Subject: wafer transfer machine for our furnace lines

Dear all,

We build furnace lines for 150 mm silicon wafers. Operators still move wafers into the furnace boat in small lots, and we lose wafers to chipped edges. We need a bench machine that moves 25 upright wafers at once between cassettes and boat, in both directions. We would take 40 a year.

It works with two cassettes and one boat. The cassettes are the standard 25-slot type: pitch 4.76 mm, 143 mm long, first wafer 14.53 mm from the H-bar face, feet in a seat 100 mm wide. The boat comes with the machine. It holds 50 wafers at 2.38 mm, sees 1,000 °C in the furnace and returns at up to 70 °C. Wafers arrive dry, flats up.

One batch should take under 40 s. No metal may touch a wafer, and nothing may touch it more than 8 mm in from its edge. A power cut must not drop a batch, and the machine must refuse to put wafers into filled slots. Operators load by hand all day, so no moving part within reach may press with more than 140 N.

Closed, it must fit 950 mm wide, 700 mm deep and 1,150 mm high, wafers included, and weigh at most 140 kg. We move it on forks 40 mm thick. The room has 230 V single phase and an exhaust hose of 31.75 mm bore drawing 8.5 m³/h, but no compressed air. Carriers bring traces of dilute acid and ammonia; we wipe with alcohol and water. Drives must be changeable on the bench without lifting the cabinet off.

We aim at €18,000 a machine, with any tooling paid for within the first year.

You are a special-machine builder, so I assume the usual: turning, sheet work, milling, plastics and welding in house, and suppliers for casting, printing, moulding, grinding, technical glass, coating and controls.

Regards,
Head of Equipment Purchasing

The designer's answer:

## What 25 upright wafers ask for

A wafer of 150 x 0.675 weighs 28 g. A batch is 0.7 kg and a full boat 1.4 kg. I size the gripper for 14 N as well, twice its batch. The loads are small; the hard part is position along the pitch. In the full boat only 2.38 - 0.675 = 1.7 mm lies between neighbours, so the second batch passes between the first with no more than that on each side.

A cassette's side walls keep jaws away from its wafers, so they must be pushed up from below and taken above it.

## Who lifts, who travels, who shifts

| Question | Options | Choice and reason |
|---|---|---|
| Lifting | one lift travelling under three stations; a lift at each | A lift at each. A travelling lift needs a second 510 mm axis, and must dock with a comb or the boat table each time, adding error to a 2.38 pitch. |
| Interleaving | shift the head; shift the boat | Shift the boat's lift by 2.38. The head then needs only its one long axis. |
| Lift screw lead | 5; 20 | 20. A 20 N touch is then 0.02 x 20 / (2π x 0.9) = 0.07 N m at the motor; with lead 5 it is 0.018, lost in friction. Like any ball screw, it needs a brake to hold its load. |
| Hand safety | closed guard; limited force | Limited force. A guard would be opened for every cassette, and costs a door and its interlock. |
| Structure | steel; aluminium | Aluminium. In steel the base plate alone (804 x 524 x 12) adds 26 kg and takes 115 kg to 141. |
| Cabinet | moulded; routed and welded sheet | Sheet. Even a €20,000 mould would add €500 to each of the first 40 machines. |

The stations stand 255 apart. The head is 296 wide, so it sweeps 510 + 296 = 806, inside a cabinet of 830.

## Heights above the deck

The head holds wafer centres 278 above the deck. A comb carries them at 78 and the boat at 100, so the strokes are 200 and 178. Held wafers reach down to 203 and those in the boat up to 175, which leaves 28 to travel over. A comb sinks another 25, which puts its highest tooth 5 under the deck while a cassette is seated.

## Holding a batch without squeezing it

Two bars turn 50° and carry the wafers at 67.5° from their lowest point. Open 60° vees let each wafer's weight centre it. Open, the bars clear the wafers by about 2 a side. Between the vees run relief grooves 2 wide, which pass the wafers already in the boat with 0.66 on each face.

One Tr8 x 2 screw moves both bars through a crosshead and two slotted levers. Its efficiency is about 0.3, under the 0.5 at which a screw can be driven backwards, so it holds without current.

The column is 12 thick and 155 wide at the neck. With 14 N hanging 149 in front of it, it bends about 0.07 at the shafts, 303 above the carriage: 2,090 x 303² / (2 x 69,000 x 21,300).

## Lifts that stop at a hand

At speed a lift motor gives 0.4 N m x 2π x 0.9 / 0.02 = about 110 N, against the loaded boat lift's weight of about 44 N. Left unlimited and stalled by a hand, it could press down with its full holding torque, 1.2 N m or 339 N, plus that weight, 383 N. The drivers therefore allow lifts and traverse only 20 N over what they need, and trip when the axis lags by 0.2. The boat table then presses with 44 + 20 = 64 N. This limit lies in the drivers, not in the safety circuit, so it must be checked at each service, and if it fails, the 383 N are back. Before release, lifts and traverse must therefore get a safety-rated torque limit. The drivers chosen here have none, so whether one can be had for these steppers must be settled first.

At its motor's holding torque the grip screw can push with 0.26 x 2π x 0.3 / 0.002 = 245 N. If a hand stops one bar alone, all of that goes there: 245 x 40 / cos²25° = 11.9 N m, or about 400 N at its lip, 30 from the shaft.

Each lift's 1 N m brake holds about 350 N through a split-hub coupling that clamps both shafts.

## Seeing a filled slot

Each lift halts with its wafers' tops 8 under the held batch. A sensor on the column looks along the stack there. If it sees wafers, the move is refused. The second batch into the boat is the exception: it goes on only if the boat has stayed on its table since the first. A wafer that a hand adds in between goes unseen, so before release the machine needs a sensor that tells the boat's single slots apart; its kind and place have to be worked out.

## What the main pieces are made of

| Pieces | Material | Process | What that asks of the shape |
|---|---|---|---|
| Base, top plate, posts, beam, towers, carriage, head | aluminium 6061-T6 | routed, milled or laser-cut | flat plates; faces that must agree are cut in one holding |
| Cabinet, its covers, bays | PP | routed sheet, hot-gas welded | sheets let 2 into each other |
| Head cover | PP | laser-cut strip, bent hot, welded | one outline along its whole length |
| Nest blocks, boat table | PVDF | milled | plain bars with lead-ins; a table faced on both sides |
| Combs, gripper bars | PEEK | milled, slots sawn | straight slots open at both ends |
| Boat | quartz glass | cut, welded, ground | all slots ground after annealing |
| Gripper shafts | stainless 17-4PH | turned, ground | three diameters in line |
| Levers; belt guards | stainless 304 | milled; laser-cut and bent | flat levers; open hats |
| Shaft collars | PTFE | turned | flange shut in between column and bearing |
| Door, breaker cover | PVC | routed | flat |

PEEK and quartz alone touch wafers. PP and PVDF stand the acid traces and the wiping, and PVDF takes the warm boat.

Bought: closed-loop and lead-screw steppers, ball screws, profile rails, couplings, belt, bearings, sensors, controls and electrical units. The three lifts share spine, slider, screw and motor, which helps the price.

## Building from the base up

1. Posts, fork bars and feet go on the base; then the traverse, built on its beam.
2. The wired electrics plate and three bench-built lift towers follow, then the bays and the top plate.
3. The welded hood is lowered over the frame, with 3 a side, and pushed forward onto the rear posts.
4. Deck, nests, boat table and combs go on. The head comes down through the slot and is bolted from behind.
5. The nests are the datum: combs, then bars, then boat table slide along the pitch and are set to the first slot.

## Checked against the brief

| Target | Verdict |
|---|---|
| Batch under 40 s | To be tested. Moves add up to about 27 s, or 30 s with the head's return, with 25 of each lift stroke crept at 10 mm/s; ramps and halts come on top. |
| 25 at once; 50 at 2.38 | Met: 25 vees, 50 boat slots, shift 2.38. On the way back, the vees take one batch and the grooves pass the other. |
| Cassette fit | Met: seat 143.3 x 100. |
| No metal; at most 8 mm in | Met: 6.5 at the combs, less elsewhere. |
| Power cut | Met by the self-locking grip and the lift brakes. |
| Refuses filled slots | Missed for a wafer added by hand between the boat's two batches. Otherwise to be tested. |
| At most 140 N | Missed at the bars: one that is stopped alone can press with about 400 N at its lip, and with more nearer its shaft. Before release, a weaker grip motor must bring that down; the torque that the bars need has to be worked out first. Elsewhere to be tested with a force gauge: 64 N at the boat table. |
| 950 x 700 x 1,150 | Met: 840 over the hinges, 592 over lamp and exhaust stub, 1,047 with wafers at the top of the boat lift's travel. The side door needs room to swing. |
| 140 kg | Met by estimate: 115 kg. |
| Forks 40 thick | Met: 45 under the fork bars with the feet screwed out by 32. |
| Boat at 1,000 °C, back at 70 °C | Met by the materials: quartz serves to about 1,100 °C, PVDF to about 140 °C. The boat's place is not shown: a table at 70 °C throughout grows by 0.00013 x 50 x 71.65 = 0.47 to each stop. With 0.15 of play, the boat can then lie 0.62 off, of the grooves' 0.66. How warm the table gets must be worked out before release; it may need a material that grows less. |
| 230 V, hose, no air | Met: electric drives, 350 W, stub of 31.75, whose 25 bore passes the 8.5 m³/h at 4.8 m/s. |
| Acid traces, wiping | Met by the plastics and quartz that carriers and wafers touch. To be tested on the stainless screws and gripper shafts, the bare aluminium lift blades and the anodised column. |
| Drives changed with the cabinet on | Met: lift motors and the boat's shift drive leave by the front, the traverse motor by the rear and the grip motor from the head. The front cover is 420 high for the shift drive's sake: one of 138 would do for the lift motors, but its opening would end 264 above that drive. The opening begins 68 above the floor. With its bracket unscrewed and its screw turned out of the nut, the drive is raised by 40 and comes out over the edge. The cover's one switch serves for all these drives. |
| €18,000, tooling in year one | Not costed; suppliers' prices and our hours must be added up before release. No moulds or dies, routed sheet, steppers and shared lift parts serve it. |

The model doesn't have the changes due before release yet: it still has the stronger grip motor, and lacks the safety-rated torque limit and the sensor for the boat's single slots.

Still open:

- Plain nest blocks don't refuse a reversed cassette, whose wafers then face the wrong way in the boat. If the buyer's process can't take that, the nests need a key.
- Flats are not sensed; a misaligned one on a comb's rib can set its wafer aside. The buyer must say whether the aligner can miss one; if so, a flat sensor has to be added.
- The head sensors' cable, 5.6 thick, is bent on a radius of only 21 outside the drag chain, where it doesn't flex. That is 3.75 times its thickness, and the data sheet of the cable bought must allow it for fixed laying.

design.py (build123d, millimetres) builds the pieces and their assembly, and ends with product, the parts list, where each made piece names the folder of its shop programs. Its other words: bodies: what moves as one, the first standing still; joins: how the copies of a body hold; joints: a tree, each at 0 in the pose drawn; stops: copies that meet at the end of a range; loops: pins that close a linkage; couples: gears, screws, belts and cables; order: each copy with the way it comes from, and how far; show: about six seconds of the product at work; carries: the load of its use; yearly: how many are made in a year; spec: the ratings, loads, sizes and flows of such a product; drives: what moves each axis; tools: tool points with their payload; harnesses: wires and cables with their ends, holds and runs, cut to length; tolerances: datums, sizes and fits that matter, by piece. Part 1 of 8:

FILE: design.py
"""Three-station batch transfer machine for 150 mm wafers: two cassette nests and a quartz boat,
a lift under each, and a gripper head that travels between them."""

import math
from collections import defaultdict
from dataclasses import dataclass, replace

from build123d import *


X, Y, Z, ORIGIN = Vector(1, 0, 0), Vector(0, 1, 0), Vector(0, 0, 1), Vector(0, 0, 0)
MID, MIN, MAX = Align.CENTER, Align.MIN, Align.MAX
ABOVE, BELOW, BEHIND = (MID, MID, MIN), (MID, MID, MAX), (MID, MIN, MID)
CUT = Mode.SUBTRACT
SIDES = (-1, 1)


def sin(degrees):
    return math.sin(math.radians(degrees))


def cos(degrees):
    return math.cos(math.radians(degrees))


def tan(degrees):
    return math.tan(math.radians(degrees))


def row(count, pitch, middle=0):
    return [middle + (k - (count - 1) / 2) * pitch for k in range(count)]


# ---------------------------------------------------------------- screwed joints
CAP, FLAT, BUTTON, SET, THUMB = "Cap screw", "Countersunk screw", "Button screw", "Set screw", "Thumb screw"
STANDARD = {CAP: "ISO4762", FLAT: "ISO10642", BUTTON: "ISO7380", SET: "ISO4026"}
THREAD_PITCH = {3: 0.5, 4: 0.7, 5: 0.8, 6: 1, 8: 1.25, 10: 1.5}
CLEARANCE = {3: 3.4, 4: 4.5, 5: 5.5, 6: 6.6, 8: 9}
COUNTERBORE = {3: 6.5, 4: 8, 5: 10, 6: 11, 8: 17}
CAP_HEAD = {3: 5.5, 4: 7, 5: 8.5, 6: 10}
FLAT_HEAD = 2.24  # times the thread's diameter
THUMB_HEAD_D, THUMB_HEAD_H = 16, 3.5  # DIN 653 M4
NUT_SIZE = {4: (7, 3.2), 10: (16, 8.4)}  # across flats, height
LOCK_NUT_SIZE = {4: (7, 3.2, 5), 5: (8, 4.7, 6.2)}  # the same, and the height over the nylon ring
WASHER_HOLE, WASHER_D, WASHER_T = 4.3, 8, 0.5  # ISO 7092 M4
PLAIN_WASHER, LARGE_WASHER, SPRING_WASHER = {4: (4.3, 9, 0.8), 5: (5.3, 10, 1)}, (5.3, 15, 1), (5.1, 9.2, 1.2)  # ISO 7089; ISO 7093 M5; DIN 127 M5


@dataclass
class Bolts:
    """A set of like screws. The points lie on the face of the tapped piece, and way is where the screws point."""
    kind: str
    d: int
    length: float
    grip: float  # what is clamped under the head
    way: Vector
    points: list
    sink: float = 0  # depth of the counterbore
    through: float = 0  # thickness of a piece that is tapped right through


DOWEL_D, DOWEL_L, LONG_DOWEL_L, DOWEL_SEAT, DOWEL_HOLE = 6, 20, 40, 5.98, 6.02  # ISO 2338 pins, and the stock reamers for a press fit and a slip fit
PIN_D, PIN_L, PIN_SEAT, PIN_HOLE, PIN_SLOT = 4, 12, 3.98, 4.02, 4.05
PIN_PROUD = 3.5  # such a pin stays under the ball blocks, and inside the boat table
PIN_SLOT_DEEP = PIN_PROUD + 1
LEAD_IN = 0.8
TIE_RISE, TIE_EYE, TIE_W, TIE_REACH, TIE_TUNNEL = 5, 2.5, 9, 9, (5, 2.5)  # screw-on saddle for a cable tie; its screw ends short of an 8 plate's back


@dataclass
class Ties:
    """Tie saddles on one face: the bundle's diameter, the way out of the face, the way from a screw to its bridge, and the places of the screws."""
    bundle: float
    out: Vector
    along: Vector
    points: list
    through: float = 0
    screw: float = 10

    @property
    def bolts(self):
        return Bolts(BUTTON, 4, self.screw, TIE_EYE, -self.out, self.points, through=self.through)

    @property
    def axes(self):
        """The middle of the bundle over each bridge."""
        return [p + self.along * TIE_REACH + self.out * (TIE_RISE + self.bundle / 2) for p in self.points]


# ---------------------------------------------------------------- wafers and stations
WAFER_D, WAFER_T, WAFERS, PITCH = 150, 0.675, 25, 4.76  # SEMI 150 mm wafer and cassette; a batch comes dry, and from the aligner with its flats up
WAFER_R, HALF_PITCH = WAFER_D / 2, PITCH / 2
CARRIER_L, FIRST_SLOT = 143, 14.53  # SEMI cassette and the boat over their end faces; from the H-bar's face to the first wafer
SLOT_FLANK = 30  # of the vees in the bars and the lead-ins of the combs
SLOT_YS = row(WAFERS, PITCH)
STATION_PITCH, STATION_Y = 255, 210
STATION_XS = row(3, STATION_PITCH)
STATIONS = [Vector(STATION_XS[0], STATION_Y), Vector(STATION_XS[1], STATION_Y), Vector(STATION_XS[2], STATION_Y + HALF_PITCH / 2)]
HELD_H, COMB_SEAT_H, BOAT_SEAT_H = 278, 78, 100  # a wafer's centre above the deck: in the bars, on a comb, in the boat
COMB_RISE, BOAT_RISE = HELD_H - COMB_SEAT_H, HELD_H - BOAT_SEAT_H
CHECK_H = HELD_H - WAFER_D - 8  # each lift halts here, short of the held batch: a wafer that it carries stands in the lower sensor's beam

# ---------------------------------------------------------------- bought motion parts, catalogue sizes
PLATE = 12  # structural aluminium plate


@dataclass
class Guide:
    """A profile rail and its ball block."""
    rail_w: float
    rail_h: float
    waist: float
    pitch: float
    hole: float
    head: float
    sink: float
    height: float
    gap: float
    block_w: float
    block_l: float
    steel_l: float
    along: float
    across: float
    thread: int
    deep: float

    def holes(self, length, middle=0):
        return row(int((length - 10) // self.pitch) + 1, self.pitch, middle)

    def block_holes(self):
        return [(a, b) for a in row(2, self.along) for b in row(2, self.across)]


G15 = Guide(15, 15, 11, 60, 4.5, 7.5, 5.3, 28, 4.3, 34, 61.4, 39.4, 26, 26, 4, 5)
G12 = Guide(12, 8, 10, 25, 3.5, 6, 4.5, 13, 3, 27, 34.7, 21.7, 15, 20, 3, 3.5)
RAIL_GRIP = G15.rail_h - G15.sink
BALL_D, JOURNAL_D, JOURNAL_L, END_D, DRIVE_L, TAIL_L = 16, 12, 36, 10, 15, 11  # ball screw
NUT_D, NUT_FLANGE_D, NUT_FLANGE_T, NUT_FLATS, NUT_PCD = 28, 48, 10, 40, 38
NUT_HOLES = [(NUT_PCD / 2 * cos(a), NUT_PCD / 2 * sin(a)) for a in (45, 135, 225, 315)]
NIPPLE_AT, NIPPLE_THREAD, NIPPLE_DEEP, GUN_D = Vector(0, -NUT_FLATS / 2, -NUT_FLANGE_T / 2), 6, 5.5, 16  # DIN 71412 A in the nut's flange; room for the grease gun
SUPPORT_W, SUPPORT_H, SUPPORT_AXIS, SUPPORT_EAR, SUPPORT_HOLES = 60, 43, 25, 35, row(2, 46)  # BK12 and BF12
BK_L, BK_COVER, BK_INNER_D, BK_INNER_L, BK_ROWS = 25, (33, 33, 5), 19.8, 34, (8, 21)
BF_L, BF_BEARING_D, BF_BEARING_W = 20, 26, 8
N23_SIDE, N23_HOLES, N23_PILOT, N23_FLANGE, N23_SHAFT_D, N23_SHAFT_L = 56.4, row(2, 47.14), 38.1, 5, 8, 21  # NEMA 23
N23_L, BRAKE_D, BRAKE_L, ENCODER_D, ENCODER_L = 56, 50, 38, 44, 18
N23_TORQUE, LEAD_TORQUE = 1.2, 0.26  # holding torques, N m
BALL_EFFICIENCY, BELT_EFFICIENCY, LEAD_EFFICIENCY = 0.9, 0.97, 0.3
BALL_LEAD = 20  # so steep that a motor feels a light touch on its axis: 20 N are 0.07 N m
N17_SIDE, N17_L, N17_HOLES, N17_PILOT, N17_DEEP = 42.3, 34, row(2, 31), 22, 4.5  # NEMA 17
LEAD_D, LEAD, LEAD_L, LEAD_NUT_D, LEAD_NUT_T, LEAD_NUT_L, LEAD_BARREL = 8, 2, 65, 22, 3.5, 15, 10.2  # Tr8 x 2
LEAD_NUT_HOLES = [(8, 0), (0, 8), (-8, 0), (0, -8)]
N23_SEAT, N17_SEAT, LEAD_NUT_HOLE = N23_PILOT + 0.1, N17_PILOT + 0.1, 10.5
COUPLING_D, COUPLING_L, SCREW_HUB, MOTOR_HUB, SHELL_H, SHELL_GAP = 32, 34, 14, 10, 12, 1  # half of each hub comes off, so a shaft leaves sideways
SHELL_ZS = row(2, COUPLING_L - SHELL_H, COUPLING_L / 2)
COUPLING_BOLTS = Bolts(CAP, 3, 12, 6, Y, [Vector(x, SHELL_GAP / 2, z) for z in SHELL_ZS for x in row(2, 20)], through=14)
SHAFT_FLAT = 0.5  # under a set screw
BELT_PITCH, BELT_TEETH, BELT_W, PULLEY_TEETH, PULLEY_HUB, PULLEY_FLANGE, PULLEY_FACE = 3, 100, 9, 30, 7.5, 1.2, 10.3  # HTD 3M
PULLEY_R = PULLEY_TEETH * BELT_PITCH / math.tau
BELT_SPAN = (BELT_TEETH - PULLEY_TEETH) * BELT_PITCH / 2
BUFFER_D, BUFFER_H = 12, 15
SENSOR_D, SENSOR_L, SHORT_SENSOR_L, SENSOR_GAP, SENSOR_NUT_H = 8, 40, 30, 0.5, 3  # M8 x 1 barrel; behind a short one, its lead has room to turn
SENSOR_LENGTHS = {"Inductive sensor": SHORT_SENSOR_L, "Shift sensor": SENSOR_L, "Optical sensor": SENSOR_L, "Boat sensor": SENSOR_L}
CHAIN_W, CHAIN_INNER_W, CHAIN_H, CHAIN_R, CHAIN_LINK, CHAIN_WALL, CHAIN_HOLES = 41, 30, 19, 48, 26, 2, row(2, 21)
CHAIN_END_L, CHAIN_LANES, TOOTH_L, TOOTH_W, TOOTH_TOP = 18, row(3, 9), 11, 4, 6.5  # each end bracket has a comb, and each cable is tied to a tooth of its own
DIN_W, DIN_H, DIN_T, DIN_LIP = 35, 7.5, 1, 5.5  # top-hat rail EN 60715

# ---------------------------------------------------------------- cabinet
WIDTH, DEPTH, HEIGHT, WALL = 830, 550, 645, 10
SKIRT_Z = 15  # gap over the floor
DECK_Z = SKIRT_Z + HEIGHT
INNER_W = WIDTH - 2 * WALL
REBATE, GROOVE_PLAY = 2, 0.4  # the sheets are let into each other before they are welded
PANEL_W = INNER_W + 2 * REBATE
SEAM = 0.5  # round each flush cover
HOOD_PLAY = 3  # a side, as the hood comes down over the frame's chamfered plates; then it is pushed forward onto the rear posts
FRAME_W = INNER_W - 2 * HOOD_PLAY
FLOATING = {4: 5.5, 5: 7}  # wide holes, in which warm PP grows past the frame's screws
CORNER_R = 2.5  # corners of routed openings
FASCIA_H, FASCIA_LEAN, BROW_R = 150, 25, 6
FASCIA_Z = DECK_Z - FASCIA_H
FASCIA_RUN = FASCIA_H * tan(FASCIA_LEAN)
FASCIA = Plane((0, 0, FASCIA_Z), x_dir=X, z_dir=(0, -cos(FASCIA_LEAN), sin(FASCIA_LEAN)))
TOP_FRONT_Y = WALL / cos(FASCIA_LEAN) + (FASCIA_H - WALL) * tan(FASCIA_LEAN)
TOP_PANEL_AT = Vector(0, TOP_FRONT_Y, DECK_Z - WALL)
TRACK_L, TRACK_W, TRACK_Y = 736, 47, 373.5  # the column's slot
DECK_L, DECK_W = 734, 210
DECK_AT = Vector(0, STATION_Y, DECK_Z - WALL)
DECK_COUNTERBORE, DECK_SINK = 9, 2.5
DECK_BOLTS = Bolts(BUTTON, 4, 16, WALL - DECK_SINK, -Z, [DECK_AT + (s * x, y, 0) for s in SIDES for x in (114, 359) for y in row(2, 194)], DECK_SINK, PLATE)
FRONT_COVER_H, FRONT_COVER_T, FRONT_COVER_AT = 420, WALL - REBATE, Vector(0, 0, SKIRT_Z + 256)
FRONT_OPENING = (DECK_L + 2 * SEAM, FRONT_COVER_H + 2 * SEAM, CORNER_R + SEAM)
FRAME_LAP, FRAME_AT, FRAME_BACK = 15, FRONT_COVER_AT + Y * FRONT_COVER_T, FRONT_COVER_T + WALL
FRONT_COVER_BOLTS = Bolts(FLAT, 3, 16, FRONT_COVER_T, Y, [FRAME_AT + (s * x, 0, z) for s in SIDES for x, zs in ((123, row(2, 407)), (360, row(3, 203.5))) for z in zs])
ARM_WAY, ARM_WAY_XS = (190, 406), row(3, 238)  # between the screws, the opening lets an arm in to each lift's motor, and to the boat's shift drive
INSERT_D, INSERT_L = 4, 6  # brass threads for this cover, which comes off at each service
BACK_WALL_AT = Vector(0, DEPTH - WALL, SKIRT_Z)
REAR_COVER_W, REAR_COVER_H, REAR_COVER_AT = 749, 539, Vector(0, DEPTH - WALL, 340)
EXHAUST_D, EXHAUST_BORE, EXHAUST_L, EXHAUST_HOLE, EXHAUST_AT = 31.75, 25, 25, 30, REAR_COVER_AT + (-290, 0, -210)  # 1 1/4 inch hose
EXHAUST_SPIGOT = EXHAUST_HOLE - 0.1

# ---------------------------------------------------------------- frame
BASE_Z = 40  # its top face
BASE_D, BASE_AT = DEPTH - 2 * WALL - 2 * HOOD_PLAY, Vector(0, DEPTH / 2 + HOOD_PLAY, BASE_Z - PLATE)
FOOT_D, FOOT_H, FOOT_RIM, FOOT_SOLE, FOOT_FLATS, FOOT_HEX, FOOT_STUD, FOOT_THREAD = 40, 14, 5, 3, 17, 7, 60, 10  # a spanner reaches its hexagon under the skirt
FOOT_POINTS = [Vector(x, y, FOOT_H) for x in row(2, 590) for y in (60, 495)]
FORK_BAR_L, FORK_BAR_W, FORK_BAR_H = 500, 30, 15  # they reach 2 below the skirt: with the feet screwed out by 32, a fork has 45 under them, and lifts the closed machine
FORK_BARS = [Vector(0, y, BASE_AT.Z - FORK_BAR_H) for y in row(2, 410, DEPTH / 2)]
FORK_BAR_BOLTS = Bolts(FLAT, 5, 25, FORK_BAR_H, Z, [p + (x, 0, FORK_BAR_H) for p in FORK_BARS for x in row(2, 380)], through=PLATE)
TOP_PLATE_D, CONTROLS_WAY = 455, (660, 15)  # its front edge is set back between the posts, where the controls and their cables come down with the hood
TOP_PLATE_AT = Vector(0, DEPTH - WALL - TOP_PLATE_D / 2, DECK_Z - WALL - PLATE)
POST, POST_X = 30, 375
POST_L = TOP_PLATE_AT.Z - BASE_Z
BEAM_AT = Vector(0, 423, 505)  # the floor of its seats, level with the traverse screw
BEAM_L, BEAM_BELOW, BEAM_ABOVE, BEAM_T = 740, 116, 132, 15
BEAM_BACK = BEAM_AT.Y + PLATE
BEAM_FRONT = BEAM_BACK - BEAM_T
FRONT_POSTS = [Vector(s * POST_X, 100, BASE_Z) for s in SIDES]
BEAM_POSTS = [Vector(s * 230, BEAM_BACK + POST / 2, BASE_Z) for s in SIDES]
REAR_POSTS = [Vector(s * POST_X, DEPTH - WALL - POST / 2, BASE_Z) for s in SIDES]
POST_FOOT_BOLTS = Bolts(FLAT, 8, 30, PLATE, Z, FRONT_POSTS + BEAM_POSTS + REAR_POSTS)
POST_HEAD_BOLTS = Bolts(BUTTON, 8, 25, 7, -Z, [p + Z * POST_L for p in POST_FOOT_BOLTS.points], sink=5)
# the top plate's dowels lie against the beam's back and its right end, so the nests are in line with the traverse
TOP_DOWELS = [*(Vector(x, BEAM_BACK + DOWEL_D / 2, DECK_AT.Z) for x in row(2, 600)), Vector((BEAM_L + DOWEL_D) / 2, BEAM_BACK - BEAM_T / 2, DECK_AT.Z)]
# a gutter under the slot roofs the traverse's rails and screw; it leaves the column a gap of 18, which stops a hand 125 over the screw
GUTTER_L, GUTTER_W, GUTTER_H, GUTTER_RIM, GUTTER_TROUGH = TRACK_L + 14, 51, 20, 3, 29
GUTTER_AT = Vector(0, TRACK_Y - TRACK_W / 2 + 18, TOP_PLATE_AT.Z)
GUTTER_BOLTS = Bolts(CAP, 4, 30, GUTTER_H + PLAIN_WASHER[4][2], Z, [GUTTER_AT + (x, 41, 0) for x in row(4, 210)], through=PLATE)
BEAM_BOLTS = Bolts(CAP, 6, 40, POST, -Y, [Vector(p.X, BEAM_BACK, z) for p in BEAM_POSTS for z in (400, 550, 605)], through=BEAM_T)
BEAM_DOWELS = [Vector(p.X, BEAM_BACK, BEAM_AT.Z - BEAM_BELOW - DOWEL_D / 2) for p in BEAM_POSTS]  # the beam's lower edge rests on these
REAR_ROWS = row(3, 240, REAR_COVER_AT.Z)
HOOD_BOLTS = Bolts(BUTTON, 5, 20, WALL + LARGE_WASHER[2], -Y, [Vector(s * (POST_X + 8), DEPTH - WALL, z) for s in SIDES for z in REAR_ROWS])
REAR_COVER_BOLTS = Bolts(BUTTON, 5, 20, WALL + LARGE_WASHER[2], -Y, [Vector(s * (POST_X - 8), DEPTH - WALL, z) for s in SIDES for z in REAR_ROWS])
BRACE_L, BRACE_H, BRACE_T, BRACE_BAR = REAR_POSTS[0].Y - FRONT_POSTS[0].Y + 26, 310, 4, 30  # they keep the frame from swaying along the wafers' pitch
BRACES = {s: Vector(s * (POST_X + (POST + BRACE_T) / 2), (FRONT_POSTS[0].Y + REAR_POSTS[0].Y) / 2, 460) for s in SIDES}
BRACE_BOLTS = {s: Bolts(CAP, 5, 12, BRACE_T, -X * s, [Vector(at.X - s * BRACE_T / 2, posts[0].Y, z) for posts in (FRONT_POSTS, REAR_POSTS) for z in row(3, 140, at.Z)])
               for s, at in BRACES.items()}
HOIST_THREAD, HOIST_ROOM = 10, 25  # until the deck is on, it is lifted by two DIN 580 eye bolts, which turn inside the deck's opening
HOIST_POINTS = [Vector(x, STATION_Y + DECK_W / 2 - HOIST_ROOM, TOP_PLATE_AT.Z) for x in row(2, 670)]

# ---------------------------------------------------------------- interlocks of the front and rear covers
INTERLOCK_L, INTERLOCK_W, INTERLOCK_H, INTERLOCK_SINK, INTERLOCK_HOLES = 42, 25, 18, 6, row(2, 22)


@dataclass
class Interlock:
    """A coded switch or its actuator, upright on a face: its middle, and the way out of the face."""
    at: Vector
    out: Vector
    through: float = 0

    @property
    def bolts(self):
        return Bolts(CAP, 4, 20, INTERLOCK_H - INTERLOCK_SINK, -self.out, [self.at + Z * z for z in INTERLOCK_HOLES], INTERLOCK_SINK, self.through)


INTERLOCK_GAP = 4
FRONT_SWITCH = Interlock(FRAME_AT + (3.5 - DECK_L / 2, WALL, 141), Y, WALL)  # high up, near the hood's loom
FRONT_ACTUATOR = Interlock(FRONT_SWITCH.at + (INTERLOCK_W + INTERLOCK_GAP, -REBATE, 0), Y, WALL)
PAD_R, PAD_AT = 3.5, FRONT_ACTUATOR.at - Y * WALL
REAR_SWITCH = Interlock(REAR_POSTS[0] + (POST / 2, 0, 380), X)
REAR_ACTUATOR = Interlock(REAR_SWITCH.at + (INTERLOCK_H + INTERLOCK_GAP + INTERLOCK_W / 2, POST / 2, 0), -Y, WALL)

# ---------------------------------------------------------------- controls, on the fascia's plane
DISPLAY_AT, DISPLAY_SIZE, SCREEN_SIZE, DISPLAY_FRONT = Vector(0, 81), (105, 84), (74, 41), 4
DISPLAY_CUTOUT, DISPLAY_DEEP, STIRRUP_W, STIRRUP_T = (96, 75), 32, 30, 1.5
STIRRUP_BOLTS = Bolts(BUTTON, 4, 8, STIRRUP_T, Z, [DISPLAY_AT + (x, 0, -DISPLAY_DEEP) for x in row(2, 70)])
PANEL_LAND, CONTROL_D, CONTROL_NUT_H, CONTROL_POCKET = 5, 22, 4, 40  # the fascia is thinned from behind at each control
CONTROL_HOLE, LAMP_HOLE = 22.3, 16  # IEC 60947-5-1; the lamp's socket
CONTROL_XS, CONTROL_YS = (90, 152), row(2, 50, DISPLAY_AT.Y)
SELECTOR_AT = Vector(CONTROL_XS[0], CONTROL_YS[1])
BUTTONS = {"Green": Vector(CONTROL_XS[1], CONTROL_YS[1]), "Yellow": Vector(CONTROL_XS[0], CONTROL_YS[0]), "Blue": Vector(CONTROL_XS[1], CONTROL_YS[0])}
BEZEL_D, BEZEL_RING, SHROUD_D, BEZEL_H, BUTTON_D, BUTTON_TRAVEL, BUTTON_DEEP = 26, 4, 24, 10, 19, 3, 30
STOP_AT, STOP_HEAD_D, STOP_RISE, STOP_TRAVEL, STOP_DEEP = Vector(STATION_PITCH, 90), 30, 32, 5, 47
GUARD_D, GUARD_H, GUARD_T = 44, 28, 2
LAMP_AT, LAMP_BASE, LAMP_BODY, LAMP_BASE_T, LAMP_H, LAMP_CROWN_R = Vector(-STATION_PITCH, 84), (64, 148), (54, 136), 6, 26, 70
LENS_W, LENS_H, LENS_YS = 46, 16, dict(zip(("Red", "Amber", "Green"), row(3, 21.5)))
LAMP_BOLTS = Bolts(CAP, 4, 12, WALL - 3, Z, [LAMP_AT + Y * y for y in row(2, 110)], sink=3)

# ---------------------------------------------------------------- the two bays in the right wall
BAY_W, BAY_H, BAY_Z = 160, 200, SKIRT_Z + 163
INLET_BAY_Y, BREAKER_BAY_Y = 215, 411
BAY_YS = (INLET_BAY_Y, BREAKER_BAY_Y)
BAY_PANEL_X, BAY_PANEL_T = WIDTH / 2 - 30, 5
BAY_X = BAY_PANEL_X - BAY_PANEL_T / 2  # cheeks and shelves reach as far behind the panel as before it
BAY_DEEP, BAY_PANEL_SIZE = FRAME_W - 2 * BAY_X, (BAY_W + 2 * REBATE, BAY_H + 2 * REBATE)
BAY_GASKET_W, BAY_GASKET_T, BAY_GASKET_LIP = 6, 4.5, (7, 1)  # a T-section, pressed into the gap between the open bay and the wall
BAY_CHEEKS = [Vector(BAY_X, y + s * (BAY_W + WALL) / 2, BASE_Z) for y in BAY_YS for s in SIDES]
BAY_BOLTS = Bolts(FLAT, 5, 25, PLATE, Z, [p + X * x for p in BAY_CHEEKS for x in row(2, 20)])
INLET_PANEL = Plane((BAY_PANEL_X, INLET_BAY_Y, BAY_Z), x_dir=Y, z_dir=X)
ISOLATOR_AT, ISOLATOR_PLATE, ISOLATOR_PLATE_T, ISOLATOR_BODY, ISOLATOR_DEEP = Vector(47, 35), 48, 5, 43, 30
ISOLATOR_BOLTS = Bolts(FLAT, 4, 16, BAY_PANEL_T + ISOLATOR_PLATE_T, -Z, [ISOLATOR_AT + (a, b, -BAY_PANEL_T) for a in row(2, 36) for b in row(2, 36)])
INLET_AT, INLET_D, INLET_H, INLET_DEEP = Vector(9, -66), 30, 14, 20
SOCKET_POINTS, SOCKET_D, SOCKET_DEEP, STRAP_SOCKET_DEEP = [Vector(5, 0), Vector(43, -57)], 12, 16, 22  # data; wrist strap
ISOLATOR_HOLE, SOCKET_HOLE = 10, 12.2
BREAKER_PANEL = Plane((BAY_PANEL_X, BREAKER_BAY_Y, BAY_Z), x_dir=Y, z_dir=X)
BREAKER_RAIL_L, STANDOFF_L, BREAKER_WINDOW = 130, 60, (73, 46)  # only the breakers' fronts reach through their cover
BREAKER_ACCESS, BREAKER_COVER, BREAKER_COVER_T = (88, 92), (100, 116), 3  # with the cover off, a screwdriver reaches every clamp screw
BREAKER_ROOF, ROOF_R = (58, 120), 5  # the upper shelf reaches on over the breakers and their wires
BREAKER_RAIL_AT = Vector(0, 35, -BAY_PANEL_T - STANDOFF_L - DIN_T)
BREAKER_RAIL_BOLTS = Bolts(BUTTON, 4, 8, DIN_T, Z, [BREAKER_RAIL_AT + (x, 0, DIN_T) for x in row(2, 114)])
STANDOFF_BOLTS = Bolts(FLAT, 4, 12, BAY_PANEL_T, -Z, [p + Z * STANDOFF_L for p in BREAKER_RAIL_BOLTS.points])
BREAKER_COVER_AT, SHORT_INSERT_L = Vector(BREAKER_RAIL_AT.X, BREAKER_RAIL_AT.Y), 4
BREAKER_COVER_BOLTS = Bolts(BUTTON, 3, 10, BREAKER_COVER_T, -Z, [BREAKER_COVER_AT + Y * y for y in row(2, 104)])
DOOR_T, DOOR_GAP = 5, 1
DOOR = Plane((WIDTH / 2, BREAKER_BAY_Y, BAY_Z), x_dir=Y, z_dir=X)  # its outer face
HINGE_LEAF, HINGE_H, HINGE_T, HINGE_HOLE_X, HINGE_HOLE_YS = 25, 46, 5, 15, row(2, 28)
HINGE_POINTS = [Vector(BAY_W / 2, y) for y in row(2, 112)]
HINGE_WALL_BOLTS = Bolts(FLAT, 4, 14, HINGE_T, -Z, [p + (HINGE_HOLE_X, y, 0) for p in HINGE_POINTS for y in HINGE_HOLE_YS], through=WALL)
HINGE_DOOR_BOLTS = Bolts(FLAT, 4, 16, HINGE_T + DOOR_T, -Z, [p + (-HINGE_HOLE_X, y, -DOOR_T) for p in HINGE_POINTS for y in HINGE_HOLE_YS])
PULL_AT, PULL_SIZE, PULL_CUTOUT, PULL_DEEP, PULL_BARB = Vector(-44, 0), (34, 76), (28, 70), 10, 0.6
CATCH_L, CATCH_D, CATCH_H, CATCH_EAR, STRIKE_T = 32, 20, 13, 3, 1.2
CATCH_AT = Vector(WIDTH / 2 - DOOR_T - STRIKE_T, BREAKER_BAY_Y - 60, BAY_Z + BAY_H / 2)
CATCH_BOLTS = Bolts(BUTTON, 3, 10, CATCH_EAR, Z, [CATCH_AT + (-13, y, 0) for y in row(2, 24)], through=WALL)

# ---------------------------------------------------------------- nests, combs and boat, from a station's middle on the deck
NEST_H, NEST_POCKET_W, NEST_PLAY, NEST_LEAD = 15, 100, 0.3, 5  # takes the feet of a SEMI 150 mm cassette
H_BAR_Y = SLOT_YS[-1] + FIRST_SLOT
NEST_RAIL_W, NEST_RAIL_L, NEST_RAIL_Y = 15, 157, -10.5
NEST_BLOCK_T, NEST_FRONT_L, NEST_REAR_L = 17, 76, 126
NEST_SCREW_IN, NEST_GRIP, NEST_COUNTERBORE = 8.5, 8, 10
SLEEVE_D, SLEEVE_L = 8, 20  # steel sleeves stand in the top plate, locate the blocks and take the screws' force
SLEEVE_HOLE, SLEEVE_SINK = SLEEVE_D + 0.1, SLEEVE_L - WALL - NEST_GRIP
SLEEVE_DECK_HOLES = (10, 8.5)  # warm PP grows past the left nest's; the middle nest's keep the deck in place
GUIDE_FLANK = 30  # of the lead-ins that guide a carrier down
NEST_RAIL_HOLES, NEST_FRONT_HOLES, NEST_REAR_HOLES = 118, 54, 78
COMB_W, COMB_L, COMB_FLOOR, COMB_GAP = 74, 134, 12, 1
COMB_R, COMB_BEVEL = 3, 2.5  # its corners clear the window's; its lower edge pushes a finger aside
COMB_SLOT, COMB_LAND = 6.5, 3.5  # the teeth come nearly to an edge, and so find a wafer anywhere in the cassette's wider slot
SLOT_W = 0.76  # a comb holds a wafer by its lowest 10 only: in a wider slot, neighbours would lean on each other
SETTING = 2  # the nests are the datum; combs, then bars, then the boat table slide so far along the pitch, and are set to the first slot with a blade gauge
VEE_ANGLE, VEE_INNER = 21, 18
RIB_ANGLE, RIB_W = 26.5, 7
# each rib: from x, to x, and the angle at which the wafer's rim bears on it
VEE_RIBS = [(-COMB_W / 2, -VEE_INNER, -VEE_ANGLE), (VEE_INNER, COMB_W / 2, VEE_ANGLE)]
THREE_RIBS = [(-COMB_W / 2, RIB_W - COMB_W / 2, -RIB_ANGLE), (-RIB_W / 2, RIB_W / 2, 0), (COMB_W / 2 - RIB_W, COMB_W / 2, RIB_ANGLE)]
BLADE_XS, BLADE_T, BLADE_W = row(2, 26), 8, 90
BLADE_HOLES = [Vector(x, y) for x in BLADE_XS for y in row(2, 76)]
BLADE_PINS = [Vector(x, y) for x, y in zip(BLADE_XS, row(2, 44))]  # one in each blade
BLADE_TOP, HEAD_SINK = -COMB_FLOOR, 4.5
COMB_BOLTS = Bolts(CAP, 4, 16, COMB_FLOOR - HEAD_SINK, -Z, BLADE_HOLES, sink=HEAD_SINK)
TABLE_W, TABLE_L, TABLE_T, TABLE_R, TABLE_GAP = 110, 190, 8, 6, 1
TABLE_TOP = TABLE_GAP + TABLE_T
TABLE_BOLTS = Bolts(CAP, 4, 12, TABLE_T - HEAD_SINK, -Z, BLADE_HOLES, sink=HEAD_SINK)
BOAT_FOOT_W, BOAT_PLAY, BOAT_SIDE_PLAY = 70, NEST_PLAY, 0.6  # for a boat whose ends and feet are ground within 0.05
BOAT_BLOCK_H, BOAT_BLOCK_T, BOAT_LEAD, BOAT_SCREW_IN, BOAT_GRIP = 13, 12.5, NEST_LEAD, 7.7, 9
BOAT_RAIL_L, BOAT_RAIL_HOLES, BOAT_STOP_L, BOAT_STOP_HOLES = 166, 110, 53, 31
BOAT_END_T, BOAT_W, BOAT_H, BOAT_FOOT_H, BOAT_SHOULDER = 4.5, 133, 48, 14, 36
BOAT_END_R, BOAT_END_SIDE = 5, [(BOAT_FOOT_W / 2, 0), (BOAT_FOOT_W / 2, BOAT_FOOT_H), (BOAT_W / 2, BOAT_SHOULDER), (BOAT_W / 2, BOAT_H)]
ROD_D, ROD_SLOT, ROD_ANGLES = 10, 2, (-49, -20, 20, 49)
BOAT_FLOOR, BOAT_FLANK = 0.35, 22.5  # the slots end in vees: at two heights, these centre a wafer and hold it upright, whatever its thickness
BOAT_SLOT_W, BOAT_MOUTH = 0.9, 2
ROD_CIRCLE = WAFER_R + ROD_D / 2 - ROD_SLOT + (WAFER_T - BOAT_FLOOR) / 2 / tan(BOAT_FLANK)
ROD_L, BOAT_SLOT_YS = CARRIER_L - 2 * BOAT_END_T, row(2 * WAFERS, HALF_PITCH)
RODS = [Vector(ROD_CIRCLE * sin(angle), 0, BOAT_SEAT_H - TABLE_TOP - ROD_CIRCLE * cos(angle)) for angle in ROD_ANGLES]  # from the middle of the boat's foot
# one side of a rod's slot, from its floor to its mouth, as (half width, height over the rod's axis)
BOAT_SLOT = [(BOAT_FLOOR / 2, ROD_D / 2 - ROD_SLOT), (BOAT_SLOT_W / 2, ROD_D / 2 - ROD_SLOT + (BOAT_SLOT_W - BOAT_FLOOR) / 2 / tan(BOAT_FLANK)),
             (BOAT_SLOT_W / 2, ROD_D / 2 - (BOAT_MOUTH - BOAT_SLOT_W) / 2 / tan(SLOT_FLANK)), (BOAT_MOUTH / 2 + 0.1 * tan(SLOT_FLANK), ROD_D / 2 + 0.1)]
SIGHT_AT = Vector(RODS[2].X, -55)  # under a lower rod of the boat, 23 away; without a boat nothing lies over the sensor
SEAT_SENSOR_X = 46  # the corners of their nuts stay outside the comb's window
SEAT_SENSORS = [Vector(SEAT_SENSOR_X, 36), Vector(-SEAT_SENSOR_X, -60)]  # under opposite corners of a cassette; each answers only while its foot lies within 1 of the deck
CARRIER_SENSORS = [*(station + off for station in STATIONS[:2] for off in SEAT_SENSORS), Vector(STATION_XS[2], STATION_Y) + SIGHT_AT]
SENSOR_HOLE, SENSOR_SUNK, SENSOR_POCKET_D, SENSOR_POCKET, SIGHT_HOLE = SENSOR_D + 0.5, 2, 18, 4, 14
SENSOR_DECK_HOLE = 10  # warm PP grows past the sensors, which stand in the top plate

# ---------------------------------------------------------------- lift tower, from a station's middle on the floor
LIFT_DOWN, LIFT_UP = 25, 225
BOAT_LIFT_REST = TABLE_GAP - BLADE_TOP  # the boat's lift parks this much higher than a comb's stands with the comb's floor flush with the deck
TOWER_W, CHEEK_T = 104, 8
LIFT_FOOT_L, LIFT_FOOT_AT = 145, Vector(0, 62.5, BASE_Z + G15.height)
LIFT_FOOT_FRONT = LIFT_FOOT_AT.Y - LIFT_FOOT_L / 2
SPINE_H, SPINE_AT, SPINE_NOTCH = 550, Vector(0, 90, LIFT_FOOT_AT.Z + PLATE), (66, 160)
LIFT_RAIL_XS, LIFT_RAIL_L, LIFT_RAIL_Z = row(2, 84), 312, 440
LIFT_SCREW_AT, LIFT_THREAD_L, LIFT_NUT_L = Vector(0, SPINE_AT.Y - SUPPORT_AXIS, 277), 328, 57
LIFT_TAIL_AT = LIFT_SCREW_AT + Z * (LIFT_THREAD_L + BF_BEARING_W / 2)
COUPLING_AT = LIFT_SCREW_AT - Z * (JOURNAL_L + DRIVE_L + COUPLING_L - SCREW_HUB)
LIFT_MOTOR_AT = COUPLING_AT + Z * (MOTOR_HUB - N23_SHAFT_L)
MOTOR_PLATE_T, MOTOR_PLATE_W, SHAFT_SLIT = 10, 62, 10
# a motor is changed through the front opening: it sinks out of its pilot, its shaft leaves by the plate's slit, and it is lifted over the shift's bracket
MOTOR_WAY_OUT = [[0, 0, -2.5], [0, -66, 0], [0, 0, 15], [0, -70, 0]]
SLIDER_W, SLIDER_H, SLIDER_T, SLIDER_BOSS_W = 122, 50, 16, 48
SLIDER_AT = Vector(0, SPINE_AT.Y - G15.height, 345)  # the face that lies on the blocks
LIFT_BLOCK_Z = LIFT_RAIL_Z - (LIFT_UP - LIFT_DOWN) / 2  # low on the slider, so that the blocks meet their buffers before a support
GUN_RELIEF = 4  # under the tongue, for the grease gun
TONGUE_W = BLADE_XS[1] - BLADE_XS[0] - BLADE_T
BLADE_Z = SLIDER_AT.Z - SLIDER_H / 2
BLADE_L = DECK_Z + BLADE_TOP - BLADE_Z
LIFT_RAIL_BOLTS = Bolts(CAP, 4, 20, RAIL_GRIP, Y, [Vector(x, SPINE_AT.Y, z) for x in LIFT_RAIL_XS for z in G15.holes(LIFT_RAIL_L, LIFT_RAIL_Z)], through=PLATE)
COMB_BUFFER_BOLTS = Bolts(CAP, 4, 25, BUFFER_H, Y, [Vector(x, SPINE_AT.Y, z) for z in row(2, LIFT_RAIL_L + BUFFER_D + 1, LIFT_RAIL_Z) for x in LIFT_RAIL_XS], through=PLATE)
BOAT_OVERRUN = 0.3  # the boat lift's lower buffers stand beside its rails, and stop it before the table meets the deck
BOAT_BUFFERS = [Vector(x, SPINE_AT.Y, LIFT_BLOCK_Z + BOAT_LIFT_REST - BOAT_OVERRUN - (G15.block_l + BUFFER_D) / 2) for x in row(2, 56)]
BOAT_BUFFER_BOLTS = replace(COMB_BUFFER_BOLTS, points=BOAT_BUFFERS + COMB_BUFFER_BOLTS.points[2:])
LIFT_SUPPORT_BOLTS = Bolts(CAP, 6, 45, SUPPORT_EAR, Y, [Vector(x, SPINE_AT.Y, z) for x in SUPPORT_HOLES for z in (*(LIFT_SCREW_AT.Z - r for r in BK_ROWS), LIFT_TAIL_AT.Z)], through=PLATE)
LIFT_PLATE_BOLTS = Bolts(CAP, 5, 25, PLATE, -Y, [Vector(x, SPINE_AT.Y, LIFT_MOTOR_AT.Z + MOTOR_PLATE_T / 2) for x in LIFT_RAIL_XS])
LIFT_MOTOR_BOLTS = Bolts(CAP, 5, 16, MOTOR_PLATE_T, -Z, [LIFT_MOTOR_AT + (a, b, 0) for a in N23_HOLES for b in N23_HOLES], through=N23_FLANGE)
SLIDER_BOLTS = Bolts(CAP, 4, 20, SLIDER_T, Y, [Vector(x + b, SLIDER_AT.Y, LIFT_BLOCK_Z + a) for x in LIFT_RAIL_XS for a, b in G15.block_holes()])
LIFT_NUT_BOLTS = Bolts(CAP, 5, 20, NUT_FLANGE_T, Z, [Vector(a, LIFT_SCREW_AT.Y + b, BLADE_Z) for a, b in NUT_HOLES])
BLADE_BOLTS = Bolts(CAP, 5, 45, TONGUE_W + 2 * BLADE_T, -X, [Vector(-TONGUE_W / 2 - BLADE_T, y, z) for y in row(2, 56) for z in row(2, 28, SLIDER_AT.Z)])
BLADE_DOWELS = [Vector(0, y, SLIDER_AT.Z) for y in row(2, 72)]  # through the tongue and both blades
CHEEK_BOLTS = {s: Bolts(CAP, 5, 16, CHEEK_T, -X * s, [Vector(s * TOWER_W / 2, SPINE_AT.Y + PLATE / 2, z) for z in (110, 230, 385, 565)]) for s in SIDES}
CHEEK_FOOT_BOLTS = {s: Bolts(CAP, 5, 16, CHEEK_T, -X * s, [LIFT_FOOT_AT + (s * TOWER_W / 2, y, PLATE / 2) for y in row(3, 64)]) for s in SIDES}
FOOT_PINS = [SPINE_AT + (x, PLATE + PIN_D / 2, 0) for x in LIFT_RAIL_XS]  # the spine stands against these, and is set plumb before the cheeks' screws are tightened
# the slider just covers one sensor when it is down, and another at the hand-over; the spine has the holes for either kind of lift
COMB_SENSORS, BOAT_SENSORS = ([Vector(x, LIFT_SCREW_AT.Y + NUT_FLATS / 2 + SENSOR_GAP, BLADE_Z + z) for z in (down + SENSOR_D / 2, up + SLIDER_H - SENSOR_D / 2)]
                              for x, down, up in zip(row(2, -38), (-LIFT_DOWN, BOAT_LIFT_REST), (COMB_RISE, BOAT_LIFT_REST + BOAT_RISE)))
SPINE_PINS = [*(Vector(LIFT_RAIL_XS[0] + (G15.rail_w + PIN_D) / 2, SPINE_AT.Y, z) for z in row(2, 170, LIFT_RAIL_Z)),  # the left rail and both supports lie against these
              *(Vector(-(SUPPORT_W + PIN_D) / 2, SPINE_AT.Y, z) for z in (LIFT_SCREW_AT.Z - sum(BK_ROWS) / 2, LIFT_TAIL_AT.Z))]
# drops that pass a lift's window land in a dish over the screw's upper bearing, or in a tray over motors and shift
DISH_W, DISH_H, DISH_FLOOR, DISH_BACK = 84, 3, 1.5, 12
DISH_AT = Vector(0, SPINE_AT.Y, LIFT_TAIL_AT.Z + BF_L / 2)
DISH_L, DISH_BACK_H = SPINE_AT.Y - BLADE_W / 2 - 1, SPINE_AT.Z + SPINE_H - DISH_AT.Z
DISH_BOLTS = Bolts(CAP, 4, 20, DISH_BACK + WASHER_T, Y, [DISH_AT + (x, 0, 6) for x in row(2, 50)], through=PLATE)
DRIP_W, DRIP_H, DRIP_DEEP, DRIP_RIM, DRIP_R, DRIP_EAR = 96, 12, 9, 2, 6, 16
DRIP_AT, DRIP_FRONT, DRIP_BACK = Z * (LIFT_MOTOR_AT.Z + MOTOR_PLATE_T + STANDOFF_L), -COMB_L / 2 - 7, SPINE_AT.Y - SUPPORT_H - SEAM
DRIP_BOLTS = Bolts(THUMB, 4, 20, DRIP_H, -Z, [DRIP_AT + (x, 60, 0) for x in row(2, DRIP_W - DRIP_EAR)])
DRIP_SLOT = 5  # open to the rear: with its screws slackened, the tray is drawn out through the front opening
DRIP_POST_BOLTS = Bolts(CAP, 4, 16, MOTOR_PLATE_T, Z, [p - Z * STANDOFF_L for p in DRIP_BOLTS.points])

# ---------------------------------------------------------------- half-pitch shift under the boat's tower
SHIFT_RAIL_XS, SHIFT_RAIL_L, SHIFT_BLOCK_YS = row(2, 60), 160, row(2, 80, LIFT_FOOT_AT.Y)
SHIFT_RAIL_BOLTS = Bolts(CAP, 4, 20, RAIL_GRIP, -Z, [Vector(x, y, BASE_Z) for x in SHIFT_RAIL_XS for y in G15.holes(SHIFT_RAIL_L, LIFT_FOOT_AT.Y)], through=PLATE)
SHIFT_PINS = [Vector(SHIFT_RAIL_XS[0] - (G15.rail_w + PIN_D) / 2, y, BASE_Z) for y in row(2, 120, LIFT_FOOT_AT.Y)]  # the left rail lies against these
LIFT_FOOT_BOLTS = Bolts(CAP, 4, 12, 7.5, -Z, [Vector(x + b, y + a, LIFT_FOOT_AT.Z) for x in SHIFT_RAIL_XS for y in SHIFT_BLOCK_YS for a, b in G15.block_holes()], sink=4.5)
PLINTH_W, PLINTH_L, PLINTH_X = 20, 130, SHIFT_RAIL_XS[1] + G15.across / 2  # the cassette towers stand on these
PLINTH_BOLTS = Bolts(CAP, 4, 45, LIFT_FOOT_BOLTS.grip + G15.height, -Z,
                     [p - Z * G15.height for p in LIFT_FOOT_BOLTS.points if abs(p.X) == PLINTH_X and abs(p.Y - SPINE_AT.Y) > PLATE], through=PLATE)
PLINTH_DOWELS = [Vector(s * PLINTH_X, 49, BASE_Z) for s in SIDES]  # through each plinth, into base and foot

SHIFT_PLATE_T, SHIFT_PLATE_W, SHIFT_BRACKET_H = 10, 42, 46
SHIFT_NUT_AT = Vector(0, LIFT_FOOT_FRONT - SHIFT_PLATE_T, BASE_Z + 22)
SHIFT_MOTOR_AT = SHIFT_NUT_AT - Y * 27
SHIFT_OVERRUN = 0.2  # past each end of its travel, the nut plate meets a dowel; both ends are approached forward, so the nut's backlash drops out
SHIFT_STOPS = [Vector(0, y, BASE_Z) for y in row(2, SHIFT_PLATE_T + HALF_PITCH + 2 * SHIFT_OVERRUN + DOWEL_D, LIFT_FOOT_FRONT - (SHIFT_PLATE_T + HALF_PITCH) / 2)]
SHIFT_PLATE_BOLTS = Bolts(CAP, 4, 20, SHIFT_PLATE_T, Y, [Vector(x, LIFT_FOOT_FRONT, LIFT_FOOT_AT.Z + PLATE / 2) for x in row(2, 19)])
SHIFT_NUT_BOLTS = Bolts(CAP, 3, 10, LEAD_NUT_T, Y, [SHIFT_NUT_AT + (a, 0, b) for a, b in LEAD_NUT_HOLES], through=SHIFT_PLATE_T)
SHIFT_MOTOR_BOLTS = Bolts(CAP, 3, 16, PLATE, -Y, [SHIFT_MOTOR_AT + (a, 0, b) for a in N17_HOLES for b in N17_HOLES])
SHIFT_BRACKET_BOLTS = Bolts(CAP, 5, 55, SHIFT_BRACKET_H, -Z, [Vector(x, SHIFT_MOTOR_AT.Y + PLATE / 2, BASE_Z) for x in row(2, 56)], through=PLATE)
SHIFT_SENSOR = Vector(43, LIFT_FOOT_FRONT - HALF_PITCH - SENSOR_GAP, LIFT_FOOT_AT.Z + PLATE / 2)

# ---------------------------------------------------------------- traverse
TRAVERSE_THREAD_L, TRAVERSE_NUT_L = 600, 57
TRAVERSE_RAIL_L, TRAVERSE_RAIL_ZS = 680, row(2, 170, BEAM_AT.Z)
# the beam's seats, each (lower edge, width): the lower rail and both supports lie on their edges, the upper rail is set parallel
BEAM_SEATS = [(TRAVERSE_RAIL_ZS[0] - G15.rail_w / 2, G15.rail_w + 2), (BEAM_AT.Z - SUPPORT_W / 2, SUPPORT_W + 2), (TRAVERSE_RAIL_ZS[1] - G15.rail_w / 2 - 1, G15.rail_w + 2)]
TRAVERSE_SCREW_AT = BEAM_AT + (-TRAVERSE_THREAD_L / 2, -SUPPORT_AXIS, 0)
TRAVERSE_TAIL_AT = TRAVERSE_SCREW_AT + X * (TRAVERSE_THREAD_L + BF_BEARING_W / 2)
PULLEY_AT = TRAVERSE_SCREW_AT - X * (JOURNAL_L + 1)
BELT_AT = PULLEY_AT - X * (PULLEY_HUB + PULLEY_FLANGE + PULLEY_FACE / 2)
DRIVE_PLATE_T, DRIVE_PLATE_L, DRIVE_PLATE_H = 8, 101, 96
BELT_SLACK, BELT_TAKE_UP = 6, 2  # the motor slides in until the belt passes its pulley's flange, and out to tighten it
TRAVERSE_MOTOR_AT = PULLEY_AT + (1 + DRIVE_PLATE_T, BELT_SPAN, 0)
DRIVE_PLATE_AT = Vector(TRAVERSE_MOTOR_AT.X - DRIVE_PLATE_T / 2, BEAM_BACK, BEAM_AT.Z)
TRAVERSE_RAIL_BOLTS = Bolts(CAP, 4, 20, RAIL_GRIP, Y, [Vector(x, BEAM_AT.Y, z) for z in TRAVERSE_RAIL_ZS for x in G15.holes(TRAVERSE_RAIL_L)], through=PLATE)
# only the lower rail has buffers, so no nip lies within a finger's reach of the slot
TRAVERSE_BUFFER_BOLTS = Bolts(CAP, 4, 25, BUFFER_H, Y, [Vector(x, BEAM_AT.Y, TRAVERSE_RAIL_ZS[0]) for x in row(2, TRAVERSE_RAIL_L + BUFFER_D + 1)], through=PLATE)
TRAVERSE_SUPPORT_BOLTS = Bolts(CAP, 6, 45, SUPPORT_EAR, Y, [BEAM_AT + (x, 0, z) for z in SUPPORT_HOLES for x in (*(TRAVERSE_SCREW_AT.X - r for r in BK_ROWS), TRAVERSE_TAIL_AT.X)], through=PLATE)
DRIVE_PLATE_BOLTS = Bolts(CAP, 4, 20, BEAM_T - 4.5, Y, [DRIVE_PLATE_AT + Z * z for z in row(2, 80)], sink=4.5)
TRAVERSE_MOTOR_BOLTS = Bolts(CAP, 5, 25, N23_FLANGE + DRIVE_PLATE_T, -X, [TRAVERSE_MOTOR_AT + (-DRIVE_PLATE_T, a, b) for a in N23_HOLES for b in N23_HOLES])
BELT_GUARD_H, BELT_GUARD_T, BELT_GUARD_FOOT, BELT_GUARD_HOLES = 66, 1, 15, row(2, 82)
# each guard's plane lies under its feet, with x from its open end to its closed one
BELT_GUARD, BELT_GUARD_L, BELT_GUARD_D = Plane((TRAVERSE_MOTOR_AT.X, BEAM_FRONT, BEAM_AT.Z), x_dir=-X, z_dir=-Y), 46, 41
PULLEY_GUARD, PULLEY_GUARD_L, PULLEY_GUARD_D = Plane(DRIVE_PLATE_AT + (-DRIVE_PLATE_T / 2, 1, 0), x_dir=Y, z_dir=-X), DRIVE_PLATE_L - 1, 23.5
BELT_GUARD_BOLTS = Bolts(BUTTON, 4, 8, BELT_GUARD_T, Y, [BELT_GUARD.from_local_coords((BELT_GUARD_L / 2, y)) for y in BELT_GUARD_HOLES], through=BEAM_T)
PULLEY_GUARD_BOLTS = Bolts(BUTTON, 4, 8, BELT_GUARD_T, X, [PULLEY_GUARD.from_local_coords((x, y)) for x in (24, 64) for y in BELT_GUARD_HOLES], through=DRIVE_PLATE_T)
BELT_WINDOW, KEY_HOLE = (BELT_W + 9, 42, 5.5), 14  # the belt, and the key for the column's screws, pass through the beam
FLAG_AT, FLAG_PROUD = Vector(0, NUT_FLATS / 2, 18), 1.5  # a steel pin in the nut's housing: the sensors see it alone, within 2 of a station
TRAVERSE_SENSORS = [Vector(x, TRAVERSE_SCREW_AT.Y + FLAG_PROUD + SENSOR_GAP, BEAM_AT.Z) + FLAG_AT for x in STATION_XS]

# ---------------------------------------------------------------- carriage and column; x from the column's middle
PARKED = X * STATION_XS[0]
COLUMN_Y = 353
COLUMN_BACK = COLUMN_Y + PLATE
SHAFT_X, SHAFT_Z = 95, DECK_Z + 253
HEAD_AT = Vector(0, COLUMN_BACK, SHAFT_Z)  # between the shafts, on the column's back
COLUMN_HEAD_W, COLUMN_HEAD_H, NECK_W, NECK_TOP_Z, HEAD_CHAMFER = 296, 123, 155, DECK_Z + 120, 20
COLUMN_FOOT_Z = 435
NECK_R = 4  # where the shoulders meet the neck
CARRIAGE_AT = Vector(0, COLUMN_BACK, BEAM_AT.Z)
CARRIAGE_W, CARRIAGE_T, CARRIAGE_BELOW, CARRIAGE_ABOVE, CARRIAGE_BLOCK_XS = 140, 10, 109, 105, row(2, 90)
CARRIAGE_PAD = BEAM_AT.Y - G15.height - COLUMN_BACK
HOUSING_L, HOUSING_H = 40, 52
HOUSING_AT = Vector(0, TRAVERSE_SCREW_AT.Y, BEAM_AT.Z)
GUN_WAY_AT = CARRIAGE_AT - X * (HOUSING_L + NUT_FLANGE_T) / 2  # the ball nut is greased through column and carriage
COLUMN_DOWELS = [Vector(x, COLUMN_BACK, COLUMN_FOOT_Z - DOWEL_D / 2) for x in CARRIAGE_BLOCK_XS]
CARRIAGE_BOLTS = Bolts(CAP, 4, 25, 21, Y, [Vector(x + a, COLUMN_BACK + CARRIAGE_PAD, z + b) for x in CARRIAGE_BLOCK_XS for z in TRAVERSE_RAIL_ZS for a, b in G15.block_holes()], sink=9)
HOUSING_BOLTS = Bolts(CAP, 5, 12, 4.5, Y, [CARRIAGE_AT + (x, CARRIAGE_T, z) for x in row(2, 30) for z in row(2, 42)], sink=5.5)
TRAVERSE_NUT_BOLTS = Bolts(CAP, 5, 20, NUT_FLANGE_T, X, [HOUSING_AT + (-HOUSING_L / 2, a, b) for a, b in NUT_HOLES])
COLUMN_BOLTS = Bolts(CAP, 6, 20, CARRIAGE_T, -Y, [CARRIAGE_AT + (x, 0, z) for x in row(2, 110) for z in row(2, 100)], through=PLATE)
CABLE_WAY_X, CABLE_WAY_W, CABLE_WAY_D, CABLE_WAY_R, CABLE_COVER_T = 31, 7, 6, 3.25, 10  # two cables rise in the column's back, each in its groove, and so pass the gutter
COLUMN_WAY_TOP, COVER_WAY_W, COVER_WAY_L = SHAFT_Z - 46, 18, 20  # they bend out through a pocket in the cable cover
CABLE_CLAMP_SIZE, CABLE_CLAMP_HUMP, CABLE_SEAT, CABLE_SEAT_XS = (34, 8, 3), (19, 8), 5.2, row(2, 10)  # its two seats squeeze jackets of 5.3 and 5.6
CABLE_CLAMP_BOLTS = Bolts(BUTTON, 3, 10, CABLE_CLAMP_SIZE[2], -Z, [X * x for x in row(2, 26)])
CARRIAGE_CLAMP = Plane((CABLE_WAY_X, COLUMN_BACK, TRAVERSE_RAIL_ZS[0]), x_dir=X, z_dir=-Y)
CABLE_COVER_AT = Vector(0, COLUMN_BACK, GUTTER_AT.Z + 3)
CABLE_COVER_BOLTS = Bolts(CAP, 4, 16, 4.5, -Y, [Vector(x, COLUMN_BACK, DECK_Z + z) for x in row(2, 32) for z in (71, 180)], sink=5.5, through=PLATE)
CHAIN_BRACKET_T, CHAIN_PLAY, CHAIN_DROP, CHAIN_SPARE = 5, 0.5, 30, 30  # the bracket hangs on sleeves, so the cables turn up to the column in a wide bend
CHAIN_BRACKET_AT = CARRIAGE_AT + (-22, CARRIAGE_PAD / 2, -CARRIAGE_BELOW - CHAIN_DROP)
CHAIN_AT = CHAIN_BRACKET_AT - Z * (CHAIN_BRACKET_T + CHAIN_PLAY + 2 * CHAIN_R + CHAIN_H)  # under its fixed end
